We have a good chance at a servo motor for a firm that builds pick-and-place axes. They supply a big packaging machine maker who reopens their prices every year, so ours will be reopened too. It's a mid-priced product: cost matters a lot, but a motor that fails on the line costs us the account. Count on 10,000 a year. What they want is a low-inertia AC servo motor with a holding brake and absolute feedback: 4.18 N m at stall, 11.15 N m peak, 7,000 rpm and 1.77 kW at that speed. Rotor inertia must stay under 1.5 kg cm². With the power off, the brake has to hold the full stall torque. Position is 18 bits a turn over 4,096 turns, kept without a battery.

Their machine is fixed. The face takes an 80 j6 pilot in a recess 3.2 mm deep, with four M6 screws on a 100 mm circle. The shaft end is 16 j6 and stands 40 mm out from the face, with a 5 mm key and an M5 centre thread. Belts pull 500 N at mid shaft, and the bearings must last 20,000 hours at top speed. The body gets a space 105 mm square and 260 mm deep behind the face, and the connector may reach 100 mm above the shaft axis. Keep it under 6 kg, as it rides on a moving beam. Air is up to 40 °C, dry and dusty, IP50. One cable comes from a 480 V drive with a nine-place M23 plug for power, earth, 24 V brake and a two-wire data link. The fitter must be able to lead it off to the front, the rear or either side.

We do our own machining, winding, painting and assembly. Our usual suppliers cover castings, forgings, plastics, rubber, pressings, profiles, powder metal, springs, circuit boards and electronics.

---

**What the axis asks of the rotor**

At 7,000 rpm (733 rad/s), 1.77 kW is 2.4 N m, so the 4.18 N m at stall sets the size of the magnetic parts. The 11.15 N m peak sets the keys and the current. Inertia and the 105 mm space set the proportions.

**Long and thin**

Torque grows with rotor diameter squared times length, inertia with the fourth power times length. I take a 38 mm rotor and a stack 75.6 mm long. Stall torque then asks a shear of 4.18 / (2π x 0.0195² x 0.0756) = 23 kPa in the 39 mm stator bore, which is reasonable without a fan.

The magnets add 0.175 kg x (1.7 cm)² = 0.5 kg cm². The core with the shaft inside it adds ½ x 0.44 kg x (1.54 cm)² = 0.5. Shaft ends, brake hub, disc and rings bring the total to about 1.3.

A 50 mm rotor would need only 44 mm of length for the same shear. Its core and magnets alone would come to 1.8 kg cm², and a stator scaled with it would be 105 mm across, leaving no room for a housing.

The rotor has eight poles against twelve stator teeth, which gives 24 cogging steps a turn, 15 degrees apart. Three magnet sections, each turned 5 degrees from the last, spread one step evenly. At top speed each 7.3 g magnet pulls outward with 0.0073 x 0.0169 x 733² = 66 N. A glass-fibre band 0.3 mm thick carries that at about 11 MPa and leaves 0.5 mm of air to the stator.

**Sheets, coils and 480 volts**

The field turns at 467 Hz at top speed, so the stator is 216 sheets of 0.35 mm electrical steel. The rotor sees a steady flux and uses 1.2 mm sheets.

Each tooth has its own coil, wound straight onto it. End turns stay short, and a ring-shaped board joins the twelve coils in star. Liners, wedges and end caps keep 3 mm of surface path between winding and stack. I estimate 0.46 N m per ampere of peak current, so 9.58 A gives 4.4 N m. Peak torque needs up to 30 A at the crest, or 21 A rms, within the 30 A rating of the connector's power contacts. The plug inside the motor is rated at only 15 A, so peaks must be short.

**500 N on the shaft end**

The belt pulls 33 mm ahead of the front bearing's centre, and the bearings stand 149 mm apart. The front one carries 500 x 182.5 / 149.3 = 611 N. A 6303, rated at about 14.3 kN, lasts (14,300 / 611)³ million turns, or 30,000 hours at 7,000 rpm. A 6203 has the same bore but would reach only about 10,000.

The front bearing is fixed in the flange between a shoulder and a circlip. The rear 6202 slides against a wave spring, so the shaft can grow with heat. On the shaft the front bearing holds by its fit alone, with the seat ground to 17.01 js5. I estimate it holds a push of 1 kN. A pulley must therefore be drawn on by the M5 thread, never hammered.

**A brake ahead of the rear bearing**

Six springs of 54 N clamp a friction disc between an armature and a counterplate. On two faces at 29 mm mean radius this holds 0.35 x 2 x 324 x 0.029 = 6.6 N m. With friction down to 0.28 and springs 13% weak, 4.6 N m remains.

The brake is 34 mm long. Behind the rear bearing it would be easy to reach, but the shaft would then overhang that bearing by 38 mm instead of 4, with the encoder at its tip and brake dust beside it. I put it between rotor and bearing. The price is that the rear bearing must be drawn and renewed to change a disc.

There is no gap adjustment to pay for. Ground spacers of 7.95 mm, less a 4 mm disc and a 3.8 mm armature, leave 0.15 mm. The disc is faced to ±0.03 mm for this reason. By estimate the coil pulls 340 N at a gap of 0.30 mm, against 314 N of springs, so it should still release there with springs of nominal force. If they are 13% strong, their 355 N win: they need a closer force band, or the coil more ampere-turns. At best there is 0.15 mm for wear at the nominal gap, and less at the wide end of the tolerances. The margin is thin and has to be tested.

**A body that hides its mounting screws**

The housing is an 89.4 mm square aluminium extrusion with a channel in each corner. The channel roots have a 7 mm radius centred on the M6 screws, which gives a 10 mm head 2 mm all round. Between channel and bore the wall is 2.7 mm at its thinnest.

A die-cast tube 154 mm long, cored from both ends at 1.5 degrees, would have 2 mm of extra metal a side at its middle. Turning that away opens the pores under the cast skin, in a wall this thin. Cast iron would add about 1.3 kg and break the mass limit.

The stator is shrunk in by 0.09 mm. At 125 °C the aluminium outgrows nearly all of that, so the stack is also bonded and pinned.

**One cable, any direction**

Eight of the nine contacts are used: three phases, earth, two for the brake, two for data. The bought receptacle is right-angled and turns through 325 degrees, which covers front, rear and both sides. A straight one would leave 55 mm above the body for receptacle, plug and cable bend together.

The encoder is a bought 36 mm unit that is to count turns by gears. It sits in a ground cone, and a slotted spring-steel arm stops it turning while it follows run-out. Three thermistors in the winding report through it, so they need no contacts of their own.

The phase leads pass the brake in an open channel, about 6 mm deep, in its rim and end in a keyed socket in a rubber grommet. From there the cover's leads go the long way round the encoder. That slack takes up the swivel's twist and lets the cover stand aside while it is plugged in.

**What ten thousand a year pays for**

- **Flange, rear shield and cover:** die-cast in A380 with drafted ribs and bosses, then machined only where they fit something.
- **Laminations, armature, counterplate and torque arm:** stamped. The brake plates are also ground.
- **Caps, bobbin and board hood:** moulded in glass-filled PBT.
- **Brake hub:** sintered, because its teeth then cost nothing extra.
- **Shaft:** C45, turned, then ground between centres so all outer seats share one axis.
- **Bought:** bearings, magnets, encoder, connector, seals, pins and screws.

**Building and opening it**

The wound and impregnated stator goes into the heated housing. Rotor, brake and rear bearing are built as one unit outside the motor. That unit goes in from the rear, with the ram on the shaft's tail and a sleeve backing the front bearing's inner ring from the front, so no ball carries the pressing force. Rear shield, encoder and the wired cover follow.

The encoder and the plugs of the connector's leads can be reached by taking off the cover. The connection board is soldered and impregnated, so it is changed only with the stator.

**Against the brief**

- **Stall torque, 4.18 N m:** 4.4 calculated; winding temperature at 114 W of copper loss to be worked out; to be tested, with case temperature in 40 °C air.
- **Peak, 11.15 N m:** the shaft key sees 1,394 N on 25 x 1.95 mm, 29 MPa. Saturation, magnet strength and the heating of the 15 A inner plug are to be tested. The plug's maker must confirm 21 A for such peaks, or a larger one goes in.
- **7,000 rpm and 1.77 kW:** about 300 V needed by estimate, within the drive's reach; to be tested.
- **Inertia under 1.5 kg cm²:** met, about 1.3.
- **500 N for 20,000 hours:** met on bearing fatigue, 30,000 hours; grease life to be worked out and tested.
- **Brake holds stall torque:** not shown yet; 4.4 N m calculated at worst, when the disc is worn as well and the springs press with 3% less. That is a thin margin; friction to be tested. Below about 0.26 the lining must change. The braked shaft can rock 0.75 degrees.
- **18 bits, 4,096 turns, no battery:** the first two are in the encoder's order text. The gears that save the battery aren't yet, and must be added.
- **Under 6 kg:** about 5 kg by estimate; to be weighed.
- **Space:** met by the motor itself. The body is 93.4 mm over the flange's bulges, the connector reaches 229.5 mm behind the face when it points rearward, and its crest is 86.5 mm above the axis. The 30.5 mm left behind it, or 13 mm beside it when it points sideways, won't take plug and cable, so the buyer must say whether these may reach past the body's space.
- **Machine face, shaft end and M23 plug:** sizes met: 80 mm pilot, 7 mm holes on 100 mm, 5 mm key, M5, nine places. The j6 limits aren't among the model's tolerances yet and must be added. The pilot side stands 2.87 mm proud at most, for a 3.2 mm recess. The shaft's tip is 40 mm out, and its 16 mm diameter is 37.1 mm long, up to the front of the pilot.
- **Cable to front, rear or either side:** the swivel reaches all four; the rear and the sides wait for the buyer's answer.
- **IP50:** to be tested. There is no shaft seal, so this motor is not for wet places.
- **Cost:** not costed; quotes at 10,000 a year are needed.

design.py (build123d, millimetres) builds the pieces and their assembly, and ends with product, the parts list, where each made piece names the folder of its shop programs. Its other words: bodies: what moves as one, the first standing still; joins: how the copies of a body hold; joints: a tree, each at 0 in the pose drawn; after: joints that move first; holds_by: the pair that keeps a setting, or hand, or load; stops: copies that meet at the end of a range; springs: their two ends; cables: drawn only; order: each copy with the way it comes from, and how far; show: about six seconds of the product at work; stands: false if it is held, hung or bolted down; mounted: what a wall, door or bench holds; part_of: the larger machine; in_place: wound, tied or threaded where it sits; yearly: how many are made in a year; spec: the ratings, loads, sizes and flows of such a product; drives: what moves each axis; tools: tool points with their payload; tolerances: datums, sizes and fits that matter, by piece. Part 1 of 3:

FILE: design.py
"""Low-inertia AC servo motor, 100 mm frame, three stacks, with holding brake and multi-turn encoder.

Most pieces have their z along the shaft, toward the rear, and their y toward the connector.
Stations (_AT, _END) count from the mounting face; angles are as seen from the rear.
"""
import functools
import math

from build123d import *


# ---- Frame
FRAME = 89.4
HALF = FRAME / 2
BODY_END = 210
DRAFT = 1.5
STOCK = 0.5  # left on cast faces that are machined
LEAD_IN, HOLE_LEAD_IN = 0.5, 0.3
SLIP = 0.03  # a spigot is so much smaller than its bore
BOLT_CIRCLE, MOUNT_HOLE = 100, 7
SCREW_R = 47
FLANGE_SCREWS = (60, 150, 240, 330)
COVER_SCREWS = (30, 150, 210, 330)
SHIELD_SCREW_R, SHIELD_SCREWS = 46, (60, 120, 240, 300)
DOWEL_D, DOWEL_L, DOWEL_IN = 3, 10, 7
REAR_DOWEL_IN = 6  # tight in the shield, whose hole it shuts, and free in the housing
FRONT_DOWEL, REAR_DOWEL = (45.3, 114), (44, 290)  # radius and angle
CLEAR = {2.5: 2.9, 3: 3.4, 4: 4.5}
SUNK_HEAD, SINK_D = 6.72, 6.9  # head and countersink of ISO 10642 M3
PITCH = {2.5: 0.45, 3: 0.5, 4: 0.7, 5: 0.8}
CORD, GROOVE_W, GROOVE_DEPTH = 1.5, 2, 1.15  # O-rings and their grooves
FLANGE_SEAL_D, SHIELD_SEAL_D, BASE_SEAL_D, SWIVEL_SEAL_D = 76, 78, 22, 18.5  # bores of the O-rings

# ---- Front flange
FLANGE_T, FLANGE_CORNER = 9.9, 7
BULGE_R, BULGE_BLEND = 6, 4
PILOT_D, PILOT_H = 80, 2.74  # IEC 60072 spigot 80 j6
RELIEF_D, RELIEF_H = 53.3, 2.87
COUNTERBORE_D, COUNTERBORE_DEPTH = 8, 4.6
FRONT_BEARING = (17, 47, 14)  # 6303
FRONT_BEARING_AT = 6.2
FRONT_BEARING_END = FRONT_BEARING_AT + FRONT_BEARING[2]
CLIP_GROOVE_D, CLIP_GROOVE_W, CLIP_T, CLIP_ANGLE = 49.5, 1.85, 1.75, 174  # DIN 472, 47 x 1.75
FLANGE_HUB_D, FLANGE_HUB_END, FLANGE_LIP_D = 55, 22, 41
FLANGE_HUB_BEVEL = 2  # keeps 3 mm of air to the end turns
FLANGE_WEB, FLANGE_RIBS, FLANGE_RIB_TOP = 1.2, 8, 12
RIM_GROOVE = (40.3, 42.5, 5.4)  # inner and outer radius and floor
DIMPLE_R, DIMPLES, DIMPLE_D, DIMPLE_DEPTH = 47.5, (33, 123, 213, 303), 4.6, 7.5
RIB_T = 2.4
SPIGOT_L, SPIGOT_WALL, SPIGOT_GROOVE_AT = 6, 3.5, 2

# ---- Housing
HOUSING_END = 164
HOUSING_L = HOUSING_END - FLANGE_T
CHANNEL, CHANNEL_R, EDGE_R = 28.3, 7, 1.5
FLUTE_FROM, FLUTE_DEEPEST, FLUTE_TO, FLUTE_DEPTH = 9.5, 16.5, 18.5, 3.5  # two along each side
RAW_BORE, FRONT_BORE, STATOR_D, REAR_BORE = 78, 79, 80, 80.5
HOUSING_TAPS = {4: (13, 17), 3: (9.5, 12.5)}  # depth of thread and of hole
LABEL, LABEL_CORNER, LABEL_AT = (38, 80, 0.2), 2, 104  # on the underside, over the pins of stator and brake

# ---- Stator
SLOTS, POLES, SECTIONS = 12, 8, 3
CORE_SHEET_T, SECTION_SHEETS = 1.2, 21  # the rotor's flux is steady, so its sheets are thicker
SECTION_L = SECTION_SHEETS * CORE_SHEET_T
STACK_L = SECTIONS * SECTION_L
SHEET_T = 0.35  # thin against eddy currents: the field turns at 467 Hz at top speed
SHEETS, CORE_SHEETS = round(STACK_L / SHEET_T), SECTIONS * SECTION_SHEETS
STACK_AT = 32
STACK_END = STACK_AT + STACK_L
STATOR_BORE = 39
SHRINK_FIT = 0.09  # the housing outgrows most of it at 125 C, so the stack is also bonded and keyed
STATOR_PIN_L, STATOR_PIN_AT, STATOR_PIN_PLAY = 6, STACK_AT + STACK_L / 2, 0.15  # from below, under the label
TOOTH_W, TOOTH_TIP, TOOTH_ROOT, SLOT_OPENING, SLOT_CORNER = 5.6, 20.7, 34.6, 2.4, 0.4
SLOT_HALF = 180 / SLOTS
PEG_R, PEG_D, PEG_L = 36.8, 2, 2.8
# For 480 V, the way from the winding round liner and wedge to the earthed stack is 3 mm or more, in the slot's mouth and at the stack's ends
LINER_T, LINER_BEND, LINER_LIP, LINER_PROUD = 0.5, 0.25, 1.85, 2.7
LINER_PLAY = 0.05  # the open section springs into its slot, and resin fills the gap
LINING = LINER_PLAY + LINER_T
WEDGE_T, WEDGE_PROUD = 1, 5.5
COIL_FROM, COIL_TO = TOOTH_TIP + LINING + WEDGE_T + 2 * LINER_PLAY, TOOTH_ROOT - LINING - 2 * LINER_PLAY
SADDLE_R = 1.5
SADDLE_H = LINER_PROUD + SADDLE_R
CAP_INNER, CAP_OUTER = (19.7, 8, 6), (38, 15, 7)  # far face, width and height of the two cheeks
POST_W, POST_H = 4.4, 10.5
PIN_D, PIN_L, PIN_IN, PIN_R, PIN_SIDE = 1, 9.5, 3.5, 36.2, 4
NEEDLE_WAY, WIRE_D = 1.8, 0.475  # left between two coils for the winding needle
BOARD_D, BOARD_BORE, BOARD_T = 77, 46, 1.6
BOARD_AT = STACK_END + POST_H
BOARD_END = BOARD_AT + BOARD_T
HOOD_D, HOOD_BORE, HOOD_COLLAR_D = REAR_BORE - 0.6, 78.1, BOARD_BORE - 0.6  # the board's hood; its collar centres it in the board
HOOD_WALL, HOOD_ROOM, HOOD_SKIRT = 1, 1.7, 8  # room over the board, and reach of the skirt from there
LEAD_R, LEAD_HOLE, PHASE_LEADS = 36.4, 1.8, (-45, -15, 15)
SENSOR_ANGLES, SENSOR_D, SENSOR_L, SENSOR_R = (60, 90, 120), 2.4, 6, 25  # on three neighbouring coils, one of each phase
NOTCH_ANGLE, NOTCH_W, NOTCH_R = 45, 3, 36.5

# ---- Shaft and rotor
SHAFT_D, SHAFT_OUT, LAND_D = 16, 40, 16.94  # IEC 60072 shaft end 16 j6 x 40
KEY, KEYWAY_W, KEYWAY_DEPTH, KEY_ANGLE = (5, 5, 25), 4.98, 3.05, 43  # DIN 6885
TIP_THREAD, TIP_THREAD_DEPTH, TIP_HOLE_DEPTH, TIP_CENTRE = 5, 12.5, 17, 6.4
BEARING_FIT, PRESS_FIT = 0.01, 0.04
COLLAR_D, CORE_BORE, HUB_BORE, TAIL_D, SHAFT_END = 24, 22, 19, 14, 172
CORE_SEAT = CORE_BORE - 0.06  # leaves room for retaining compound
CORE_KEY, CORE_KEYWAY_W, CORE_KEYWAY_DEPTH = (3, 3, 72), 2.98, 1.8  # two, opposite for balance
CORE_NOTCH_W, CORE_NOTCH_FLOOR = 3.05, 12.4
CORE_FLATS, NIB_H, STAGGER = 30, 0.6, 5
MAGNET_W, MAGNET_D, ROTOR_D = 11.4, 37.4, 38
RING_D, RING_BORE, RING_T = 37, CORE_SEAT - 0.06, 4  # still tight when hot, though aluminium grows more
TAPER_D, TAPER_L, TAPER_TIP_D = 9, 7.5, 6.5  # encoder cone 1:3
TAIL_CENTRE = 10  # a 60 degree seat ahead of the cone takes the tailstock and the grinder's centre
TAIL_THREAD, TAIL_THREAD_DEPTH, TAIL_HOLE_DEPTH = 4, 18, 22

# ---- Brake
BRAKE_D, BRAKE_BORE, BRAKE_L, BRAKE_END = REAR_BORE - 0.1, 22, 23, 157  # the housing's bore carries and centres it
BRAKE_GUIDE_L, BRAKE_GRIP_D, BRAKE_RECESS_D, BRAKE_RECESS_L = 17, 74, 36, 0.6  # a step to grip it by, and room for the bearing
BRAKE_AT = BRAKE_END - BRAKE_L
BRAKE_GAP, ARMATURE_T, DISC_T, PLATE_T = 0.15, 3.8, 4, 2.8
ARMATURE_AT = BRAKE_AT - BRAKE_GAP - ARMATURE_T
DISC_AT = ARMATURE_AT - DISC_T
PLATE_AT = DISC_AT - PLATE_T
WELL_IN, WELL_OUT, WELL_DEPTH = 40, 58, 18
BRAKE_KEYWAY_R, BRAKE_KEYWAY_L, BRAKE_DRAW = 38.6, 6, 0.3  # the keyway's end rests on a pin, until the screws draw the brake back to the shield
BRAKE_PIN_AT = BRAKE_AT + BRAKE_KEYWAY_L - BRAKE_DRAW - DOWEL_D / 2
LEAD_WAY_W, LEAD_WAY_FLOORS, LEAD_WAY_ENDS = 12, (34, 31.5), (-41, 27)  # an open channel for the stator's leads, deeper at the back
BRAKE_SCREW_R, SPACER_R, BRAKE_SCREWS = 32.5, 35, (60, 180, 300)
BRAKE_TAPS = {3: (6.5, 9), 4: (7, 10)}
SPACER_D, SPACER_BORE, SPACER_L = 5.5, 3.2, BRAKE_AT - DISC_AT
SPRINGS, SPRING_R, SPRING_POCKET, SPRING_DEPTH = 6, 15.5, 6, 14
SPRING_D, SPRING_WIRE, SPRING_COILS, SPRING_FREE = 5.6, 1, 9, 18.8
SPRING_L = SPRING_DEPTH + BRAKE_GAP
BOBBIN_WALL, BOBBIN_L, BOBBIN_PLAY, BRAKE_LEAD_HOLE = 0.8, WELL_DEPTH - 0.6, 0.2, 4
BOBBIN_GATE_FLAT = 0.4  # sinks the gate, whose vestige stands up to 0.5 proud, clear of the well's wall
BRAKE_LEAD_R, BRAKE_LEAD_ANGLE = (WELL_IN + WELL_OUT) / 4, 15
DISC_D, LINING_BORE, DISC_WEB, DISC_STOCK = 63, 53, 3, 0.3
DISC_BAND = 0.03  # plus or minus, on the disc's thickness
ARMATURE_D, PLATE_D, PLATE_BORE, EAR_R = 79, 65, 36, 4.8
HUB_TEETH, HUB_TIP_D, HUB_ROOT_D, HUB_L = 18, 29, 25, 10
TOOTH_PLAY, TIP_PLAY = 0.05, 0.2  # at each flank and over the tips; with the armature's play, the braked shaft rocks 0.75 degrees
HUB_LEAD_L, HUB_LEAD_LAND, HUB_LEAD_IN = 0.8, 0.15, 0.6
HUB_AT = ARMATURE_AT - 0.5 - HUB_L

# ---- Rear shield
SHIELD_T = 4.5
REAR_BEARING, REAR_BEARING_AT = (15, 35, 11), BRAKE_END  # 6202
REAR_BEARING_END = REAR_BEARING_AT + REAR_BEARING[2]
WAVE_H, WAVE_T, WAVE_D, WAVE_BORE, WAVES = 2, 0.45, 34.6, 29, 4
SHIELD_HUB_D, SHIELD_HUB_TOP, SHIELD_HOLE = 42.5, 9, 20
BOSS_D, BOSS_TOP = 9, 13
COVER_PILOT_D, COVER_PILOT_L, COVER_PILOT_WALL = 79, 3.3, 2.7
WINDOW, WINDOW_R = (29, 9), 29  # beside the encoder, along y
GROMMET_IN, GROMMET_LIP, GROMMET_GRIP = 3, 1.2, 0.9  # its notch is so much of the wires' size
GROMMET_AT = HOUSING_END + SHIELD_T - STOCK
MOTOR_SOCKET, BRAKE_SOCKET = (6, 13), (4.5, 6.5)  # thickness and width
MOTOR_SOCKET_Y, BRAKE_SOCKET_Y, SENSOR_LEAD_Y = -5, 6.5, (12.2, 13.4)  # along the window
MOTOR_POLES, BRAKE_POLES = {"A": -3.7, "B": 0, "C": 3.7}, {"G": -1.25, "F": 1.25}
SOCKET_WALL, SOCKET_COLLAR, SOCKET_TOP, SOCKET_DEPTH, SOCKET_PLUG_TOP = 0.7, 1.2, 10, 6.5, 16  # heights count from the grommet's seat
POWER_WIRE, BRAKE_WIRE, SIGNAL_WIRE = 2.2, 1.3, 1  # over the insulation: 1.5, 0.5 and 0.25 mm2
EARTH_BOSS, LUG_ANGLE = (30, 245), 170
BOSS_TAPS = {3: (7, 10), 4: (8, 11)}

# ---- Encoder
ARM_AT = HOUSING_END + BOSS_TOP
ARM_T, ARM_SIDE, ARM_HUB, ARM_BORE, ARM_LEAF, ARM_SPOKE = 0.3, 39.6, 19.4, 13, 0.8, 3
ARM_EAR_R, ARM_EAR_W, ARM_TAB_R, ARM_TAB_W = 24, 7, 13.5, 5.6
ENCODER_D, ENCODER_L, ENCODER_FOOT, ENCODER_SHAFT_D, ENCODER_SEAT = 36, 28, 1.2, 12, SHAFT_END + 19
ENCODER_AT = ARM_AT + ARM_T
PLUG, PLUG_IN, DATA_PLUG_AT, SENSOR_PLUG_AT = (6, 6, 3.5), 4, 199, 182.5

# ---- Rear cover
GASKET_T, GASKET_GAP, GASKET_BORE = 1, 0.8, COVER_PILOT_D + 0.2  # free, squeezed, and over the pilot
COVER_AT = HOUSING_END + SHIELD_T + GASKET_GAP
COVER_L = BODY_END - COVER_AT
COVER_FLANGE_T, COVER_EDGE_R = 4.5, 1.8
COVER_WALL, COVER_TOP_WALL, COVER_SEAT_L = 2.5, 4.5, 3
COVER_PAD = (37.2, 20)  # inner corner of the pads under the screws, which stand on the shield and set the gasket's squeeze
COVER_FOOT = -GASKET_GAP - STOCK
# Sections of the cover: cone radius, half width of the upright arms, half height of the side arms, reach of the arms
COVER_FRONT, COVER_REAR = (42.2, 27.2, 18.8, 44.3), (36.3, 21.5, 13.5, 42.2)
COVER_MOUTH = (39.1, 25.4, 16.4, 42)

# ---- Connector, M23 right-angle receptacle with nine places
SWIVEL_AT, SWIVEL_RANGE = 190, (-90, 235)
PORT_D, PORT_SCREW = 20, 11
PORT_RIB_W, PORT_RIB_H, PORT_RIB_FROM, PORT_TAP = 7, 9, 5, (6.5, 7.5)  # the screws' holes end blind in two ribs
SLEEVE_D, SLEEVE_WALL, SLEEVE_FROM, SLEEVE_TO = 15.6, 0.5, -4, 14
BASE_W, BASE_T, BASE_CORNER = 28, 4.4, 3
COLLAR_FROM, COLLAR_TO, SWIVEL_COLLAR_D = 9.9, 12.6, 25
SWIVEL_D, SWIVEL_BORE, SWIVEL_FOOT, SWIVEL_SEAL_AT = 21, 16, 3, 9
ELBOW_D, ELBOW_FROM, MOUTH_H, CREST_H, CREST_W = 26.6, 13.5, 27.4, 41.8, 10.5
ELBOW_BACK, ELBOW_BACK_W, ELBOW_FRONT, MOUTH_END = 14.6, 17, 21.5, 39.5
GRIP_GROOVES, GRIP_GROOVES_END = {-28: 10.5, 0: 3.5, 28: -2, 42: -5}, 19.5  # angle above the mouth's axis, and where each begins
STOP_R, STOP_LUG = 14.4, 13
SEAM_FOOT, SEAM_STEP_H, SEAM_STEP_L = 14.9, 33.3, 5  # the barrel parts from the elbow at 45 degrees, with a step under the crest
BARREL_SCREW_Y, BARREL_SCREW_SEAT, BARREL_SCREW_L, BARREL_POCKET = -11, 38.9, 8, 5
ROOM_D, ROOM_BACK = 18, 8
INSERT_D, INSERT_FROM, INSERT_TO, CONTACT_FROM, CONTACT_TO = 19, 14, 28, 11, 37
INSERT_SKIRT = 6  # shrouds each crimp and reaches 3 mm past it
POWER_PLACES = {"A": (-5.9, -0.3), "B": (-3.1, 5), "C": (3.1, 5), "earth": (5.9, -0.3)}
SIGNAL_PLACES = {"G": (0, 0), "F": (0, -3.5), "H": (0, -7.1), "E": (3.3, -5.8), "L": (-3.3, -5.8)}
BARRIERS, BAYONET_GAPS = (-33, 28, 90, 152, 213), (50, 139, 280)

UP = (Align.CENTER, Align.CENTER, Align.MIN)
DOWN = (Align.CENTER, Align.CENTER, Align.MAX)


def sin(angle):
    return math.sin(math.radians(angle))


def cos(angle):
    return math.cos(math.radians(angle))


def tan(angle):
    return math.tan(math.radians(angle))


def polar(radius, angle):
    return radius * cos(angle), radius * sin(angle)


def turned(point, angle):
    return point[0] * cos(angle) - point[1] * sin(angle), point[0] * sin(angle) + point[1] * cos(angle)


def ring_of(radius, angles, z=0):
    return [(*polar(radius, angle), z) for angle in angles]


def outline(corners, plane=Plane.XY):
    """A sketch through corners (x, y) or (x, y, radius)."""
    with BuildSketch() as sketch:
        Polygon(*[corner[:2] for corner in corners], align=None)
        for radius in sorted({corner[2] for corner in corners if len(corner) > 2}):
            spots = [corner[:2] for corner in corners if corner[2:] == (radius,)]
            fillet([v for v in sketch.vertices() if any(math.dist((v.X, v.Y), spot) < 1e-4 for spot in spots)], radius)
    return plane * sketch.sketch


def section(*corners):
    """A half section through (radius, z), to be revolved about z."""
    return outline(corners, Plane.XZ)


def drilled(diameter, depth, tapped=0, thread=0):
    """A blind hole from z = 0 down, with lead-in and drill point; it may be tapped or reamed to a larger size at its mouth."""
    r, wide = diameter / 2, (thread or diameter) / 2
    mouth = [(wide + HOLE_LEAD_IN, 0), (wide, -HOLE_LEAD_IN)] + ([(wide, -tapped), (r, -tapped)] if tapped else [])
    with BuildPart(mode=Mode.PRIVATE) as hole:
        revolve(section((0, 0), *mouth, (r, -depth), (0, -depth - r / tan(70))), Axis.Z)
    return hole.part


def tapped_hole(thread, tapped, depth):
    return drilled(thread - PITCH[thread], depth, tapped, thread)


def from_front(points):
    """Places for holes that are drilled toward the rear."""
    return [Location(point, (180, 0, 0)) for point in points]


def frame_corners(reach, upright, side, top):
    """A square with a channel in each corner, which leaves room for the mounting screws."""
    right = [(upright, -reach, EDGE_R), (upright, -side, CHANNEL_R), (reach, -side, EDGE_R), (reach, side, EDGE_R), (upright, side, CHANNEL_R), (upright, top, EDGE_R)]
    return right + [(-x, y, radius) for x, y, radius in reversed(right)]


MOUNT_HOLES = [polar(BOLT_CIRCLE / 2, angle) for angle in (45, 135, 225, 315)]
HOUSING_CORNERS = frame_corners(HALF, CHANNEL, CHANNEL, HALF)


def spigot_profile(bore):
    """(radius, distance from the joint face) along a spigot with its O-ring groove."""
    r, floor = (bore - SLIP) / 2, bore / 2 - GROOVE_DEPTH
    return [(r, 0), (r, SPIGOT_GROOVE_AT), (floor, SPIGOT_GROOVE_AT), (floor, SPIGOT_GROOVE_AT + GROOVE_W),
            (r, SPIGOT_GROOVE_AT + GROOVE_W), (r, SPIGOT_L - LEAD_IN), (r - LEAD_IN, SPIGOT_L)]


def rib(inner, outer, height):
    """A drafted rib along x, standing on z = 0."""
    top = RIB_T / 2 - height * tan(DRAFT)
    with BuildPart(mode=Mode.PRIVATE) as blade:
        extrude(outline([(-RIB_T / 2, 0), (RIB_T / 2, 0), (top, height), (-top, height)], Plane.YZ.offset(inner)), outer - inner, dir=(1, 0, 0))
    return blade.part


def boss(diameter, height):
    """A drafted boss with a fillet at its foot, standing on z = 0."""
    r = diameter / 2
    with BuildPart(mode=Mode.PRIVATE) as post:
        revolve(section((0, -1), (r + 1, -1), (r + 1, 0), (r, 0, 0.8), (r - 0.3, height), (0, height)), Axis.Z)
    return post.part


# ======== Frame pieces

def flange_pocket(inner, outer):
    """The room between two ribs."""
    pitch, depth = 360 / FLANGE_RIBS, FLANGE_RIB_TOP - FLANGE_WEB
    with BuildPart(mode=Mode.PRIVATE) as pocket:
        with BuildSketch(Plane.XY.offset(FLANGE_RIB_TOP)) as sector:
            Circle(outer)
            Circle(inner, mode=Mode.SUBTRACT)
            apex = RIB_T / 2 / sin(pitch / 2)
            with PolarLocations(apex, 1, pitch / 2):
                Polygon((0, 0), polar(FRAME, -pitch / 2), polar(FRAME, pitch / 2), align=None, mode=Mode.INTERSECT)
            fillet(sector.vertices(), 2.5)
        extrude(amount=-depth, taper=DRAFT)
        fillet(pocket.faces().sort_by(Axis.Z)[0].edges(), 1.5)
    return pocket.part


def dimple():
    with BuildPart(mode=Mode.PRIVATE) as core:
        revolve(section((0, 0), (DIMPLE_D / 2, 0), (DIMPLE_D / 2 - 0.3, -DIMPLE_DEPTH, 1), (0, -DIMPLE_DEPTH)), Axis.Z)
    return core.part


@functools.cache
def flange_casting():
    parting, spigot_end = FLANGE_T + STOCK, FLANGE_T + SPIGOT_L + STOCK
    bore, hub, spigot = FRONT_BEARING[1] / 2 - STOCK, FLANGE_HUB_D / 2, FRONT_BORE / 2
    nose, lip, wall = -RELIEF_H - STOCK, FLANGE_LIP_D / 2 - STOCK, spigot - SPIGOT_WALL
    with BuildPart(mode=Mode.PRIVATE) as casting:
        with BuildSketch(Plane.XY.offset(parting)) as plate:
            RectangleRounded(FRAME, FRAME, FLANGE_CORNER)
            with Locations(*ring_of(SCREW_R, FLANGE_SCREWS)):
                Circle(BULGE_R)
            fillet([v for v in plate.vertices() if any(abs(math.dist((v.X, v.Y), polar(SCREW_R, a)) - BULGE_R) < 1e-4 for a in FLANGE_SCREWS)
                    and abs(max(abs(v.X), abs(v.Y)) - HALF) < 1e-4], BULGE_BLEND)
        extrude(amount=-parting - STOCK, taper=DRAFT)
        # Pilot, bearing hub and spigot
        Cylinder(spigot - 1, 2 * FLANGE_HUB_END, mode=Mode.SUBTRACT)
        revolve(section((bore, nose), (PILOT_D / 2 + STOCK, nose), (PILOT_D / 2 + STOCK + 0.1, -STOCK), (spigot + STOCK + 0.2, parting),
                        (spigot + STOCK, spigot_end), (wall, spigot_end), (wall - 0.2, FLANGE_RIB_TOP, 0.6), (hub + 0.4, FLANGE_RIB_TOP, 0.6),
                        (hub, FLANGE_HUB_END - FLANGE_HUB_BEVEL), (hub - FLANGE_HUB_BEVEL, FLANGE_HUB_END), (lip, FLANGE_HUB_END),
                        (lip - 0.2, FRONT_BEARING_END - STOCK), (bore - 0.6, FRONT_BEARING_END - STOCK, 0.6)), Axis.Z)
        # Pockets between the ribs, and a groove and four dimples that keep the rim's walls even
        with PolarLocations(0, FLANGE_RIBS):
            add(flange_pocket(hub + 1, wall - 0.8), mode=Mode.SUBTRACT)
        near, far, floor = RIM_GROOVE
        revolve(section((near, parting + 0.01), (near + 0.2, floor, 0.7), (far - 0.2, floor, 0.7), (far, parting + 0.01)), Axis.Z, mode=Mode.SUBTRACT)
        with Locations(*ring_of(DIMPLE_R, DIMPLES, parting)):
            add(dimple(), mode=Mode.SUBTRACT)
        # Cored mounting holes and screw pockets
        with Locations(*[(x, y, -STOCK) for x, y in MOUNT_HOLES]):
            Cone(MOUNT_HOLE / 2 - 0.3, MOUNT_HOLE / 2 - 0.8, parting + STOCK, align=UP, mode=Mode.SUBTRACT)
        with Locations(*ring_of(SCREW_R, FLANGE_SCREWS, -STOCK)):
            Cone(COUNTERBORE_D / 2 - 0.3, COUNTERBORE_D / 2 - 0.6, COUNTERBORE_DEPTH, align=UP, mode=Mode.SUBTRACT)
            Cone(CLEAR[4] / 2 - 0.1, CLEAR[4] / 2 - 0.6, parting + STOCK, align=UP, mode=Mode.SUBTRACT)
    return casting.part


def make_front_flange():
    bore, pilot, outside = FRONT_BEARING[1] / 2, PILOT_D / 2, FRAME
    groove_from = FRONT_BEARING_AT - CLIP_T
    with BuildPart() as flange:
        add(flange_casting())
        # Mounting face, pilot, seal recess, circlip groove and bearing seat
        revolve(section((0, -5), (outside, -5), (outside, 0), (pilot, 0), (pilot, LEAD_IN - PILOT_H), (pilot - LEAD_IN, -PILOT_H),
                        (RELIEF_D / 2 + RELIEF_H - PILOT_H, -PILOT_H), (RELIEF_D / 2, -RELIEF_H), (bore + LEAD_IN, -RELIEF_H), (bore, LEAD_IN - RELIEF_H),
                        (bore, groove_from), (CLIP_GROOVE_D / 2, groove_from), (CLIP_GROOVE_D / 2, groove_from + CLIP_GROOVE_W),
                        (bore, groove_from + CLIP_GROOVE_W), (bore, FRONT_BEARING_END), (FLANGE_LIP_D / 2, FRONT_BEARING_END),
                        (FLANGE_LIP_D / 2, FLANGE_HUB_END + 1), (0, FLANGE_HUB_END + 1)), Axis.Z, mode=Mode.SUBTRACT)
        # Joint face and spigot
        inside = FRONT_BORE / 2 - SPIGOT_WALL - 1
        revolve(section((outside, FLANGE_T), *[(r, FLANGE_T + z) for r, z in spigot_profile(FRONT_BORE)], (inside, FLANGE_T + SPIGOT_L),
                        (inside, FLANGE_HUB_END), (outside, FLANGE_HUB_END)), Axis.Z, mode=Mode.SUBTRACT)
        with Locations(*from_front([(x, y, 0) for x, y in MOUNT_HOLES])):
            CounterSinkHole(MOUNT_HOLE / 2, MOUNT_HOLE / 2 + LEAD_IN, counter_sink_angle=90)
        with Locations(*from_front(ring_of(SCREW_R, FLANGE_SCREWS))):
            CounterBoreHole(CLEAR[4] / 2, COUNTERBORE_D / 2, COUNTERBORE_DEPTH)
        with Locations((*polar(*FRONT_DOWEL), FLANGE_T)):
            add(drilled(DOWEL_D + 0.1, DOWEL_L - DOWEL_IN + 1), mode=Mode.SUBTRACT)
    return flange.part


def housing_outline():
    flute = [(HALF, FLUTE_FROM, 2), (HALF - FLUTE_DEPTH, FLUTE_DEEPEST, 1), (HALF, FLUTE_TO, 0.8)]
    right = HOUSING_CORNERS[:3] + [(x, -y, radius) for x, y, radius in reversed(flute)] + flute + HOUSING_CORNERS[3:6]
    return outline(right + [(-x, y, radius) for x, y, radius in reversed(right)])


HOUSING_PINS = [(0, -HALF, station - FLANGE_T) for station in (STATOR_PIN_AT, BRAKE_PIN_AT)]


def make_housing():
    shoulder, seat_end = STACK_AT - FLANGE_T, STACK_END + 1 - FLANGE_T
    with BuildPart() as housing:
        extrude(housing_outline(), HOUSING_L, dir=(0, 0, 1))
        # Spigot seats, and the stator's seat with its shoulder
        revolve(section((0, 0), (FRONT_BORE / 2 + LEAD_IN, 0), (FRONT_BORE / 2, 1), (FRONT_BORE / 2, shoulder), (STATOR_D / 2, shoulder),
                        (STATOR_D / 2, seat_end), (REAR_BORE / 2, seat_end + 1), (REAR_BORE / 2, HOUSING_L - 1),
                        (REAR_BORE / 2 + LEAD_IN, HOUSING_L), (0, HOUSING_L)), Axis.Z, mode=Mode.SUBTRACT)
        with Locations(*from_front(ring_of(SCREW_R, FLANGE_SCREWS)), *map(Pos, ring_of(SCREW_R, COVER_SCREWS, HOUSING_L))):
            add(tapped_hole(4, *HOUSING_TAPS[4]), mode=Mode.SUBTRACT)
        with Locations(*ring_of(SHIELD_SCREW_R, SHIELD_SCREWS, HOUSING_L)):
            add(tapped_hole(3, *HOUSING_TAPS[3]), mode=Mode.SUBTRACT)
        with Locations(*from_front([(*polar(*FRONT_DOWEL), 0)])):
            add(drilled(DOWEL_D - 0.2, DOWEL_IN + 2, DOWEL_IN, DOWEL_D), mode=Mode.SUBTRACT)
        with Locations((*polar(*REAR_DOWEL), HOUSING_L)):
            add(drilled(DOWEL_D + 0.1, REAR_DOWEL_IN + 1), mode=Mode.SUBTRACT)
        with Locations(*[Location(place, (90, 0, 0)) for place in HOUSING_PINS]):
            CounterSinkHole(DOWEL_D / 2, DOWEL_D / 2 + HOLE_LEAD_IN, STATOR_PIN_L, 90)
    return housing.part


SHIELD_FACE = BRAKE_END - HOUSING_END  # the brake stands on this level
SHIELD_FLOOR = REAR_BEARING_END + WAVE_H - HOUSING_END
ARM_EARS = [polar(ARM_EAR_R, angle) for angle in (90, 270)]
ARM_TABS = [polar(ARM_TAB_R, angle) for angle in (0, 180)]


@functools.cache
def shield_casting():
    spigot, hub, bore = REAR_BORE / 2, SHIELD_HUB_D / 2, REAR_BEARING[1] / 2 - STOCK
    pilot, pilot_end, back = COVER_PILOT_D / 2, SHIELD_T + COVER_PILOT_L + STOCK, SHIELD_T - STOCK
    with BuildPart(mode=Mode.PRIVATE) as casting:
        extrude(outline(HOUSING_CORNERS, Plane.XY.offset(-STOCK)), SHIELD_T + 2 * STOCK, dir=(0, 0, 1), taper=DRAFT)
        Cylinder(pilot - 1, 4 * SHIELD_T, mode=Mode.SUBTRACT)
        # Web, bearing hub, spigot and the cover's pilot
        revolve(section((SHIELD_HOLE / 2, SHIELD_FLOOR - STOCK), (bore - 0.4, SHIELD_FLOOR - STOCK, 0.6), (bore, SHIELD_FACE - STOCK), (hub, SHIELD_FACE - STOCK),
                        (hub + 0.5, 0, 1.5), (spigot - SPIGOT_WALL - 0.3, 0, 1), (spigot - SPIGOT_WALL, -SPIGOT_L - STOCK), (spigot + STOCK, -SPIGOT_L - STOCK),
                        (spigot + STOCK + 0.2, -STOCK), (pilot + STOCK + 0.1, SHIELD_T + STOCK), (pilot + STOCK, pilot_end), (pilot - COVER_PILOT_WALL, pilot_end),
                        (pilot - COVER_PILOT_WALL - 0.2, back, 1), (hub, back, 1), (hub - 0.5, SHIELD_HUB_TOP), (SHIELD_HOLE / 2 + 0.2, SHIELD_HUB_TOP)), Axis.Z)
        # Bosses for the brake, tied to hub and spigot
        with Locations(*from_front(ring_of(BRAKE_SCREW_R, BRAKE_SCREWS, 1))):
            Cone(BOSS_D / 2 + 0.4, BOSS_D / 2, 1 + STOCK - SHIELD_FACE, align=UP)
        with Locations(*[Location((0, 0, 1), (180, 0, -angle)) for angle in BRAKE_SCREWS]):
            add(rib(hub - 1, spigot - SPIGOT_WALL + 1, SPIGOT_L))
        with Locations(*ring_of(BRAKE_SCREW_R, BRAKE_SCREWS, SHIELD_FACE - STOCK)):
            Cone(CLEAR[4] / 2 - 0.2, CLEAR[4] / 2 - 0.7, back - SHIELD_FACE + STOCK, align=UP, mode=Mode.SUBTRACT)
        # Bosses for the torque arm and the earth screw
        for diameter, spots in ((ARM_EAR_W, ARM_EARS), (BOSS_D, [polar(*EARTH_BOSS)])):
            with Locations(*[(x, y, back) for x, y in spots]):
                add(boss(diameter, BOSS_TOP + STOCK - back))
        with BuildSketch(Plane.XY.offset(-0.5)):  # window for the leads
            with Locations((WINDOW_R, 0)):
                SlotOverall(*WINDOW, rotation=90)
        extrude(amount=back + 0.8, taper=2 * DRAFT, mode=Mode.SUBTRACT)
    return casting.part


def make_rear_shield():
    bore, pilot, outside = REAR_BEARING[1] / 2, (COVER_PILOT_D - 2 * SLIP) / 2, FRAME
    inside, pilot_end = REAR_BORE / 2 - SPIGOT_WALL - 0.8, SHIELD_T + COVER_PILOT_L
    with BuildPart() as shield:
        add(shield_casting())
        # Joint face, spigot, the brake's seat and the bearing's bore
        revolve(section((outside, 0), *[(r, -z) for r, z in spigot_profile(REAR_BORE)], (inside, -SPIGOT_L), (inside, SHIELD_FACE), (bore + LEAD_IN, SHIELD_FACE),
                        (bore, SHIELD_FACE + LEAD_IN), (bore, SHIELD_FLOOR), (0, SHIELD_FLOOR), (0, SHIELD_FACE - 2), (outside, SHIELD_FACE - 2)), Axis.Z, mode=Mode.SUBTRACT)
        # The cover's face and pilot, and the tops of the bosses
        clear = pilot - COVER_PILOT_WALL - 1
        revolve(section((outside, SHIELD_T), (pilot, SHIELD_T), (pilot, pilot_end - LEAD_IN), (pilot - LEAD_IN, pilot_end), (clear, pilot_end), (clear, BOSS_TOP),
                        (0, BOSS_TOP), (0, BOSS_TOP + 2), (outside, BOSS_TOP + 2)), Axis.Z, mode=Mode.SUBTRACT)
        with Locations(*ring_of(SCREW_R, COVER_SCREWS), *ring_of(BRAKE_SCREW_R, BRAKE_SCREWS)):
            Hole(CLEAR[4] / 2)
        with Locations(*ring_of(SHIELD_SCREW_R, SHIELD_SCREWS, SHIELD_T)):
            Hole(CLEAR[3] / 2)
            Cone(0, SINK_D / 2, SINK_D / 2, align=DOWN, mode=Mode.SUBTRACT)
        with Locations((*polar(*REAR_DOWEL), SHIELD_T)):
            CounterSinkHole(DOWEL_D / 2, DOWEL_D / 2 + HOLE_LEAD_IN, counter_sink_angle=90)
        with Locations(*[(x, y, BOSS_TOP) for x, y in ARM_EARS]):
            add(tapped_hole(3, *BOSS_TAPS[3]), mode=Mode.SUBTRACT)
        with Locations((*polar(*EARTH_BOSS), BOSS_TOP)):
            add(tapped_hole(4, *BOSS_TAPS[4]), mode=Mode.SUBTRACT)
    return shield.part


def make_lead_grommet():
    """Shuts the shield's window against the brake's dust. It is stretched over the sockets' collars, and the thermistors' leads lie in its open notch."""
    with BuildPart() as grommet:
        with BuildSketch():
            SlotOverall(*WINDOW, rotation=90)
        extrude(amount=-GROMMET_IN)
        with BuildSketch():
            SlotOverall(WINDOW[0] + 0.8, WINDOW[1] + 0.8, rotation=90)
        extrude(amount=GROMMET_LIP)
        with BuildSketch():
            for size, y in ((MOTOR_SOCKET, MOTOR_SOCKET_Y), (BRAKE_SOCKET, BRAKE_SOCKET_Y)):
                with Locations((0, y)):
                    RectangleRounded(size[0] - 0.2, size[1] - 0.2, SOCKET_WALL)
            SlotCenterPoint((0, WINDOW[0] / 2), (0, SENSOR_LEAD_Y[0]), GROMMET_GRIP * SIGNAL_WIRE)
        extrude(amount=GROMMET_IN, both=True, mode=Mode.SUBTRACT)
    return grommet.part


def keyed_outline(size, play=0):
    """The section of a plug's nose: one corner is cut off, so that it enters one way round."""
    x, y = (side / 2 - SOCKET_WALL + play for side in size)
    return [(-x, -y), (x, -y), (x, y - 1), (x - 1, y), (-x, y)]


def make_socket(size):
    """Crimped to the leads of stator or brake; it passes through the shield's window, and its collars lie on both sides of the grommet."""
    foot = -GROMMET_IN - SOCKET_COLLAR
    with BuildPart() as socket:
        with BuildSketch(Plane.XY.offset(foot)):
            RectangleRounded(*size, SOCKET_WALL)
        extrude(amount=SOCKET_TOP - foot)
        with Locations((0, 0, foot), (0, 0, GROMMET_LIP)):
            Box(size[0] + SOCKET_COLLAR, size[1] - 2 * SOCKET_WALL, SOCKET_COLLAR, align=UP)
        extrude(outline(keyed_outline(size, 0.03), Plane.XY.offset(SOCKET_TOP)), SOCKET_DEPTH, dir=(0, 0, -1), mode=Mode.SUBTRACT)
    return socket.part


def make_socket_plug(size):
    """Crimped to the connector's leads."""
    with BuildPart() as plug:
        extrude(outline(keyed_outline(size), Plane.XY.offset(SOCKET_TOP)), SOCKET_DEPTH - 0.2, dir=(0, 0, -1))
        chamfer(plug.edges().group_by(Axis.Z)[0], 0.4)
        with BuildSketch(Plane.XY.offset(SOCKET_TOP)):
            RectangleRounded(*size, SOCKET_WALL)
        extrude(amount=SOCKET_PLUG_TOP - SOCKET_TOP)
    return plug.part


def cover_section(size, top, z, convex, concave):
    """A round core with four arms: the upper one carries the connector, the side ones leave room for the screws."""
    radius, upright, side, reach = size
    with BuildSketch(mode=Mode.PRIVATE) as sketch:
        Circle(radius)
        with Locations((0, (top - reach) / 2)):
            Rectangle(2 * upright, top + reach)
        Rectangle(2 * reach, 2 * side)
    corners = lambda shape, test: [v for v in shape.vertices() if test(v)]
    with BuildSketch(mode=Mode.PRIVATE) as blended:
        add(sketch.sketch)
        fillet(corners(blended, lambda v: any(abs(abs(v.X) - x) + min(abs(v.Y - y0), abs(v.Y - y1)) < 1e-4
                                              for x, y0, y1 in ((upright, top, -reach), (reach, side, -side)))), convex)
        fillet(corners(blended, lambda v: abs(math.hypot(v.X, v.Y) - radius) < 1e-4), concave)
    return Plane.XY.offset(z) * blended.sketch


def cover_body(front, rear, edge):
    with BuildPart(mode=Mode.PRIVATE) as body:
        loft([cover_section(*front), cover_section(*rear)], ruled=True)
        fillet(body.faces().sort_by(Axis.Z)[-1].edges(), edge)
    return body.part


PORT_Z = SWIVEL_AT - COVER_AT
PORT_SCREWS = [(x * PORT_SCREW, z * PORT_SCREW) for x in (-1, 1) for z in (-1, 1)]


@functools.cache
def cover_room():
    ceiling, rear = HALF - COVER_TOP_WALL, tuple(size - COVER_WALL + 0.3 for size in COVER_REAR)
    with BuildPart(mode=Mode.PRIVATE) as room:
        add(cover_body((COVER_MOUTH, ceiling + 0.4, COVER_FOOT, 1.5, 5), (rear, ceiling - 0.4, COVER_L - COVER_WALL, 1.5, 5), 1))
        with BuildSketch(Plane.XY.offset(PORT_RIB_FROM)):
            with Locations((-PORT_SCREW, HALF), (PORT_SCREW, HALF)):
                RectangleRounded(PORT_RIB_W, 2 * PORT_RIB_H, 2.5)
        extrude(amount=COVER_L, taper=-1, mode=Mode.SUBTRACT)
    return room.part


def port_core():
    """The cored hole under the connector."""
    with BuildPart(mode=Mode.PRIVATE) as core:
        with Locations(Location((0, HALF - PORT_RIB_H - 1, PORT_Z), (-90, 0, 0))):
            Cone(PORT_D / 2 - 1, PORT_D / 2 - 1 + 40 * tan(3), 40, align=UP)
    return core.part


@functools.cache
def cover_casting():
    top, crown = HALF + 0.3, HALF + 0.9  # the connector's face is cast with draft and milled flat
    with BuildPart(mode=Mode.PRIVATE) as casting:
        add(cover_body((COVER_FRONT, crown, COVER_FLANGE_T, EDGE_R, 4.2), (COVER_REAR, top, COVER_L, 2, 4.2), COVER_EDGE_R))
        loft([outline(frame_corners(HALF, CHANNEL, CHANNEL, crown + 0.4), Plane.XY.offset(COVER_FOOT)),
              outline(frame_corners(HALF - 0.2, COVER_FRONT[1] + 0.3, CHANNEL - 0.2, crown + 0.2), Plane.XY.offset(COVER_FLANGE_T))], ruled=True)
        add([cover_room(), port_core()], mode=Mode.SUBTRACT)
    return casting.part


def make_rear_cover():
    seat = COVER_PILOT_D / 2
    with BuildPart() as cover:
        add(cover_casting())
        split(bisect_by=Plane.XY.offset(-GASKET_GAP), keep=Keep.TOP)
        with BuildSketch():  # the gasket's land, between the pads
            Rectangle(2 * COVER_PAD[0], 2 * FRAME)
            Rectangle(2 * FRAME, 2 * COVER_PAD[1])
        extrude(amount=-GASKET_GAP, mode=Mode.SUBTRACT)
        split(bisect_by=Plane.XZ.offset(-HALF), keep=Keep.TOP)
        revolve(section((0, 0), (seat + LEAD_IN, 0), (seat, LEAD_IN), (seat, COVER_SEAT_L), (0, COVER_SEAT_L)), Axis.Z, mode=Mode.SUBTRACT)
        with Locations(*ring_of(SCREW_R, COVER_SCREWS, COVER_FLANGE_T)):
            Hole(CLEAR[4] / 2, COVER_FLANGE_T + GASKET_GAP)
        with Locations(Location((0, HALF, PORT_Z), (-90, 0, 0))):
            CounterSinkHole(PORT_D / 2, PORT_D / 2 + LEAD_IN, PORT_RIB_H + 1, 90)
            with Locations(*PORT_SCREWS):
                add(tapped_hole(3, *PORT_TAP), mode=Mode.SUBTRACT)
    return cover.part


def gasket_corners():
    """The housing's outline, open round each of the cover's pads."""
    inner, lower = COVER_PAD[0] - 0.3, COVER_PAD[1] - 0.3
    half = HALF - 0.2
    quarter = [(half, lower, 0.5), (inner, lower, 0.5), (inner, CHANNEL - 0.1, 0.5), (CHANNEL - 0.1, CHANNEL - 0.1, CHANNEL_R), (CHANNEL - 0.1, half, EDGE_R)]
    upper = quarter + [(-a, b, r) for a, b, r in reversed(quarter)]
    return upper + [(-a, -b, r) for a, b, r in upper]


def make_cover_gasket():
    with BuildPart() as gasket:
        extrude(outline(gasket_corners()), GASKET_T, dir=(0, 0, 1))
        Hole(GASKET_BORE / 2)
    return gasket.part


def make_rating_label():
    with BuildPart() as label:
        with BuildSketch():
            RectangleRounded(*LABEL[:2], LABEL_CORNER)
        extrude(amount=LABEL[2])
    return label.part


# ======== Stator

def slot_corners(inset=0):
    """One side of the slot that lies along x: the corner under the tooth's tip, that at its root, and the slot's floor."""
    side = TOOTH_W / 2 + inset
    return [turned((TOOTH_TIP + inset, side), -SLOT_HALF), turned((TOOTH_ROOT - inset, side), -SLOT_HALF), ((TOOTH_ROOT - inset) / cos(SLOT_HALF), 0)]


def slot_outline():
    tip, root, floor = slot_corners()
    mouth = (TOOTH_TIP - SLOT_OPENING / 2 * sin(SLOT_HALF)) / cos(SLOT_HALF)
    side = [(STATOR_BORE / 2 - 1, -SLOT_OPENING / 2), (mouth, -SLOT_OPENING / 2), (*tip, SLOT_CORNER), (*root, SLOT_CORNER)]
    return side + [(*floor, SLOT_CORNER)] + [(x, -y, *r) for x, y, *r in reversed(side)]


def stator_keyway():
    side, floor = (DOWEL_D + STATOR_PIN_PLAY) / 2, STATOR_PIN_L + STATOR_PIN_PLAY - HALF
    return [(-side, -STATOR_D / 2 - 0.5), (side, -STATOR_D / 2 - 0.5), (side, floor, SLOT_CORNER), (-side, floor, SLOT_CORNER)]


def make_stator_lamination():
    with BuildPart() as lamination:
        with BuildSketch():
            Circle((STATOR_D + SHRINK_FIT) / 2)
            Circle(STATOR_BORE / 2, mode=Mode.SUBTRACT)
            with PolarLocations(0, SLOTS, SLOT_HALF):
                add(outline(slot_outline()), mode=Mode.SUBTRACT)
            with PolarLocations(PEG_R, SLOTS):
                Circle(PEG_D / 2, mode=Mode.SUBTRACT)
            add(outline(stator_keyway()), mode=Mode.SUBTRACT)
        extrude(amount=SHEET_T)
    return lamination.part


LINER_L = STACK_L + 2 * LINER_PROUD


def liner_corners(inset):
    """The line of a slot liner, so far inside the slot's walls."""
    tip, root, floor = slot_corners(inset)
    lip = turned((TOOTH_TIP + inset, TOOTH_W / 2 + LINER_LIP), -SLOT_HALF)
    return [lip, tip, root, floor, *[(x, -y) for x, y in (root, tip, lip)]]


def make_slot_liner():
    outer, inner = liner_corners(LINER_PLAY), liner_corners(LINING)[::-1]
    bent = lambda line, radius: [line[0], *[(*corner, radius) for corner in line[1:-1]], line[-1]]
    with BuildPart() as liner:
        extrude(outline(bent(outer, LINER_BEND + LINER_T) + bent(inner, LINER_BEND)), LINER_L, dir=(0, 0, 1))
    return liner.part


WEDGE_L = STACK_L + 2 * WEDGE_PROUD


def make_slot_wedge():
    """Pushed in after winding: its wings overlap the liner's lips and shut the slot, and its blade parts the two phases."""
    under, side, blade = TOOTH_TIP + LINING + LINER_PLAY, TOOTH_W / 2 + LINING + LINER_PLAY, WEDGE_T / 2
    root, tip = (under + WEDGE_T - blade * sin(SLOT_HALF)) / cos(SLOT_HALF), COIL_TO / cos(SLOT_HALF) - blade / 2
    half = [(*turned((x, side), -SLOT_HALF), LINER_BEND) for x in (under, under + WEDGE_T)] + [(x, -blade, LINER_BEND) for x in (root, tip)]
    with BuildPart() as wedge:
        extrude(outline([(under / cos(SLOT_HALF), 0, WEDGE_T), *half, *[(x, -y, r) for x, y, r in reversed(half)]]), WEDGE_L, dir=(0, 0, 1))
    return wedge.part


def make_tooth_cap():
    """Sits on the end of a tooth and carries the coil's end turns between two cheeks."""
    (inner_face, inner_w, inner_h), (outer_face, outer_w, outer_h) = CAP_INNER, CAP_OUTER
    top = TOOTH_W / 2 - SADDLE_H * tan(1)
    with BuildPart() as cap:
        extrude(outline([(-TOOTH_W / 2, 0), (TOOTH_W / 2, 0), (top, SADDLE_H, SADDLE_R), (-top, SADDLE_H, SADDLE_R)], Plane.YZ.offset(TOOTH_TIP - 0.5)),
                TOOTH_ROOT - TOOTH_TIP + 1, dir=(1, 0, 0))
        for near, far, width, height in ((inner_face, TOOTH_TIP, inner_w, inner_h), (TOOTH_ROOT, outer_face, outer_w, outer_h)):
            extrude(outline([(near, -width / 2), (far, -width / 2), (far, width / 2), (near, width / 2)]), height, dir=(0, 0, 1), taper=0.6)
        fillet([edge for edge in cap.edges() if edge.bounding_box().size.X < 0.2 and abs(edge.center().Y) < TOOTH_W / 2 + 0.01
                and 0.5 < edge.bounding_box().max.Z < SADDLE_H + 0.01], 0.3)
        with BuildSketch(Plane.XY.offset(SADDLE_H - SADDLE_R)):  # stop that keeps the turns out of the wedge's way
            with Locations((COIL_FROM - LINER_PLAY, 0)):
                Rectangle(COIL_FROM - TOOTH_TIP + 0.4, POST_W, align=(Align.MAX, Align.CENTER))
        extrude(amount=inner_h - SADDLE_H + SADDLE_R, taper=1)
        with BuildSketch(Plane.XY.offset(outer_h)):  # post for the board
            with Locations(((TOOTH_ROOT + outer_face) / 2, 0)):
                Rectangle(outer_face - TOOTH_ROOT - 0.6, POST_W)
        extrude(amount=POST_H - outer_h, taper=1)
        with Locations((PEG_R, 0)):
            Cylinder((PEG_D + 0.06) / 2, PEG_L, align=DOWN)
        chamfer(cap.edges().group_by(Axis.Z)[0], 0.3)
        with Locations((PIN_R, PIN_SIDE, outer_h), (PIN_R, -PIN_SIDE, outer_h)):
            Hole((PIN_D + 0.05) / 2, PIN_IN)
    return cap.part


def coil_build(reach):
    """How thick the winding lies on its tooth, at a distance from the shaft."""
    return reach * tan(SLOT_HALF) - NEEDLE_WAY / 2 - TOOTH_W / 2 - LINING

def coil_turns(reach, build):
    """The section of a coil across its tooth, at a distance from the shaft."""
    with BuildSketch(Plane.YZ.offset(reach), mode=Mode.PRIVATE) as turn:
        with Locations((0, STACK_L / 2)):
            RectangleRounded(TOOTH_W + 2 * (LINING + build), STACK_L + 2 * (SADDLE_H + build), SADDLE_R + build)
    return turn.sketch


@functools.cache
def make_coil():
    """128 turns round one tooth; both ends are wrapped on terminal pins."""
    wrap_at = STACK_L + CAP_OUTER[2]
    with BuildPart(mode=Mode.PRIVATE) as coil:
        loft([coil_turns(end, coil_build(end)) for end in (COIL_FROM, COIL_TO)], ruled=True)
        extrude(coil_turns(TOOTH_TIP, 0), TOOTH_ROOT - TOOTH_TIP, dir=(1, 0, 0), mode=Mode.SUBTRACT)
        for side in (-PIN_SIDE, PIN_SIDE):
            with Locations(Location((PIN_R, side, wrap_at + 0.5), (0, -90, 0))):
                Cylinder(WIRE_D / 2, 3, align=UP)
            with Locations((PIN_R, side, wrap_at)):
                Cylinder(PIN_D / 2 + WIRE_D + 0.05, 3 * WIRE_D, align=UP)
                Cylinder(PIN_D / 2 + 0.02, 3 * WIRE_D, align=UP, mode=Mode.SUBTRACT)
    return coil.part


def make_terminal_pin():
    with BuildPart() as pin:
        Cylinder(PIN_D / 2, PIN_L, align=UP)
    return pin.part


TOOTH_ANGLES = [k * 2 * SLOT_HALF for k in range(SLOTS)]
PIN_PLACES = [turned((PIN_R, side), angle) for angle in TOOTH_ANGLES for side in (-PIN_SIDE, PIN_SIDE)]
PIN_HOLE = PIN_D + 0.2


def make_connection_board():
    """Joins the twelve coils in star, one copper layer for each phase and one for the star point."""
    with BuildPart() as board:
        with BuildSketch():
            Circle(BOARD_D / 2)
            Circle(BOARD_BORE / 2, mode=Mode.SUBTRACT)
            with Locations(*PIN_PLACES):
                Circle(PIN_HOLE / 2, mode=Mode.SUBTRACT)
            with Locations(*ring_of(LEAD_R, PHASE_LEADS)):
                Circle(LEAD_HOLE / 2, mode=Mode.SUBTRACT)
            with PolarLocations(NOTCH_R + 3, 1, NOTCH_ANGLE):  # way for the thermistors' leads
                SlotCenterToCenter(6, NOTCH_W, mode=Mode.SUBTRACT)
        extrude(amount=BOARD_T)
    return board.part


def hood_room():
    """(radius, z) along the hood's inside, from the rim of its skirt to that of its inner collar; z = 0 lies on the board."""
    rim, collar, ledge = HOOD_BORE / 2, HOOD_COLLAR_D / 2, BOARD_BORE / 2 + 0.6
    return [(rim, -HOOD_SKIRT), (rim - 0.1, HOOD_ROOM, 0.4), (ledge + 0.05, HOOD_ROOM, 0.4), (ledge, 0), (collar + 0.05, 0, 0.25), (collar, -BOARD_T)]


def make_board_hood():
    """Stands between the live joints and the housing and brake, and keeps the brake's dust off the board."""
    top, outside, bore = HOOD_ROOM + HOOD_WALL, HOOD_D / 2, HOOD_COLLAR_D / 2 - HOOD_WALL
    with BuildPart() as hood:
        revolve(section(*hood_room(), (bore, -BOARD_T), (bore + 0.1, top, 0.5), (outside - 0.1, top, HOOD_WALL), (outside, -HOOD_SKIRT)), Axis.Z)
        with Locations(*ring_of(LEAD_R, PHASE_LEADS, top)):
            Hole((POWER_WIRE + 0.3) / 2, HOOD_WALL)
        with Locations((*polar(NOTCH_R + 0.5, NOTCH_ANGLE), top)):
            Hole(NOTCH_W / 2, HOOD_WALL)
    return hood.part


SENSOR_UP = SADDLE_H + coil_build(SENSOR_R) + SENSOR_D / 2 - 0.2


def make_thermistor():
    """A sleeved bead, bedded in resin on a coil's end turns."""
    with BuildPart() as sensor:
        with Locations(Location((SENSOR_R, 0, STACK_L + SENSOR_UP), (90, 0, 0))):
            Cylinder(SENSOR_D / 2, SENSOR_L)
        add(make_coil(), mode=Mode.SUBTRACT)
    return sensor.part


# ======== Rotor

ROTOR_AT, ROTOR_END = STACK_AT - RING_T, STACK_END + RING_T
HUB_END = HUB_AT + HUB_L
CORE_KEY_AT, CORE_KEY_R = STACK_AT + STACK_L / 2, CORE_SEAT / 2 - CORE_KEYWAY_DEPTH
KEYWAY_END = KEY[2] + KEYWAY_W / 2 - SHAFT_OUT
# Steps of the shaft: diameter, and the station at which it ends
SHAFT_STEPS = [(SHAFT_D, -RELIEF_H), (LAND_D, FRONT_BEARING_AT - 0.5), (FRONT_BEARING[0] + BEARING_FIT, FRONT_BEARING_END), (COLLAR_D, ROTOR_AT),
               (CORE_SEAT, ROTOR_END + 1), (CORE_BORE - 0.5, HUB_AT), (HUB_BORE + PRESS_FIT, HUB_END + 1), (HUB_BORE - 0.2, REAR_BEARING_AT),
               (REAR_BEARING[0] + BEARING_FIT, REAR_BEARING_END + 0.5), (TAIL_D, SHAFT_END)]


def shaft_profile():
    """(radius, z) from tip to tail; every step has a lead-in."""
    points = [(SHAFT_D / 2 - LEAD_IN, -SHAFT_OUT), (SHAFT_D / 2, LEAD_IN - SHAFT_OUT)]
    for (d, end), (after, _) in zip(SHAFT_STEPS, SHAFT_STEPS[1:]):
        r, next_r = d / 2, after / 2
        step = abs(next_r - r)
        if step < 0.6:
            points += [(r, end), (next_r, end + LEAD_IN)] if next_r > r else [(r, end - LEAD_IN), (next_r, end)]
        elif next_r > r:
            points += [(r, end), (next_r - 0.3, end), (next_r, end + 0.3)]
        else:
            points += [(r, end - 0.3), (r - 0.3, end), (next_r, end)]
    return points + [(TAIL_D / 2, SHAFT_END - LEAD_IN), (TAIL_D / 2 - LEAD_IN, SHAFT_END)]


def make_shaft():
    with BuildPart() as shaft:
        revolve(section((0, -SHAFT_OUT), *shaft_profile(), (0, SHAFT_END)), Axis.Z)
        with Locations(*from_front([(0, 0, -SHAFT_OUT)])):
            add(tapped_hole(TIP_THREAD, TIP_THREAD_DEPTH, TIP_HOLE_DEPTH), mode=Mode.SUBTRACT)
            Cone(0, TIP_CENTRE / 2, TIP_CENTRE / 2 / tan(30), align=DOWN, mode=Mode.SUBTRACT)
        with Locations((0, 0, SHAFT_END)):  # cone and thread for the encoder
            add(tapped_hole(TAIL_THREAD, TAIL_THREAD_DEPTH, TAIL_HOLE_DEPTH), mode=Mode.SUBTRACT)
            Cone(TAPER_TIP_D / 2, TAPER_D / 2, TAPER_L, align=DOWN, mode=Mode.SUBTRACT)
            Cone(0, TAIL_CENTRE / 2, TAIL_CENTRE / 2 / tan(30), align=DOWN, mode=Mode.SUBTRACT)
        with BuildSketch(Plane.XZ.offset(KEYWAY_DEPTH - SHAFT_D / 2)):
            with Locations((0, -SHAFT_OUT)):
                SlotOverall(2 * (KEYWAY_END + SHAFT_OUT), KEYWAY_W, rotation=90)
        extrude(amount=-SHAFT_D, mode=Mode.SUBTRACT)
        for side in (-1, 1):  # keyways for the core
            with BuildSketch(Plane.XZ.offset(side * CORE_KEY_R)):
                with Locations((0, CORE_KEY_AT)):
                    SlotOverall(CORE_KEY[2] + 0.2, CORE_KEYWAY_W, rotation=90)
            extrude(amount=side * CORE_KEY[1], mode=Mode.SUBTRACT)
    return shaft.part


def make_core_key():
    with BuildPart() as key:
        with BuildSketch(Plane.XZ):
            SlotOverall(CORE_KEY[2], CORE_KEY[0], rotation=90)
        extrude(amount=-CORE_KEY[1])
    return key.part


def make_key():
    with BuildPart() as key:
        Box(*KEY, align=(Align.CENTER, Align.MIN, Align.MIN))
        chamfer(key.edges().filter_by(Axis.Z), 0.25)
    return key.part


POLE_ANGLES = [k * 360 / POLES for k in range(POLES)]
# Each pack goes on the keys by another pair of notches: one pole on, less the stagger
PACK_TURNS = [(1 - k) * (360 / POLES - STAGGER) for k in range(SECTIONS)]
CORE_NOTCHES = [side - turn for turn in PACK_TURNS for side in (90, 270)]


def rotor_corners():
    """Eight flats, with a nib between each two that places the magnets."""
    flat, side = CORE_FLATS / 2, MAGNET_W / 2 + 0.05
    return [turned(corner, angle) for angle in POLE_ANGLES for corner in ((flat + NIB_H, -side), (flat, -side), (flat, side), (flat + NIB_H, side))]


def core_notch(angle):
    side, mouth = CORE_NOTCH_W / 2, CORE_BORE / 2 - 1
    return [(*turned((x, y), angle), *r) for x, y, *r in ((mouth, -side), (CORE_NOTCH_FLOOR, -side, 0.2), (CORE_NOTCH_FLOOR, side, 0.2), (mouth, side))]


def make_rotor_lamination():
    with BuildPart() as lamination:
        extrude(outline(rotor_corners()), CORE_SHEET_T, dir=(0, 0, 1))
        Hole(CORE_BORE / 2)
        for angle in CORE_NOTCHES:
            extrude(outline(core_notch(angle)), CORE_SHEET_T, dir=(0, 0, 1), mode=Mode.SUBTRACT)
    return lamination.part


def make_magnet():
    with BuildPart() as magnet:
        with BuildSketch():
            Circle(MAGNET_D / 2)
            with Locations((CORE_FLATS / 2, 0)):
                Rectangle(MAGNET_D, MAGNET_W, align=(Align.MIN, Align.CENTER), mode=Mode.INTERSECT)
        extrude(amount=SECTION_L - 0.2)
    return magnet.part


def make_rotor_band():
    with BuildPart() as band:
        Cylinder(ROTOR_D / 2, STACK_L, align=UP)
        Hole(MAGNET_D / 2)
    return band.part


def make_balance_ring():
    with BuildPart() as ring:
        Cylinder(RING_D / 2, RING_T, align=UP)
        Hole(RING_BORE / 2)
        chamfer(ring.edges().filter_by(GeomType.CIRCLE), 0.3)
    return ring.part


# ======== Brake

def hub_teeth(play=0, lift=0):
    """Straight-flanked teeth of the hub, with their flanks moved out by play and their tips and roots by lift."""
    root, tip = HUB_ROOT_D / 2 + lift - 0.1, HUB_TIP_D / 2 + lift
    flank = [(r, 0.8 + (HUB_TIP_D / 2 - r) / 3 + play) for r in (root, tip)]
    tooth = [(r, -side) for r, side in flank] + flank[::-1]
    return [turned(corner, k * 360 / HUB_TEETH) for k in range(HUB_TEETH) for corner in tooth]


def hub_blank():
    """The teeth taper at the rear end, where the disc comes on."""
    with BuildPart(mode=Mode.PRIVATE) as blank:
        extrude(outline(hub_teeth()), HUB_L - HUB_LEAD_L, dir=(0, 0, 1))
        loft([outline(hub_teeth(-less, -less), Plane.XY.offset(z)) for less, z in ((HUB_LEAD_LAND, HUB_L - HUB_LEAD_L), (HUB_LEAD_IN, HUB_L))], ruled=True)
    return blank.part
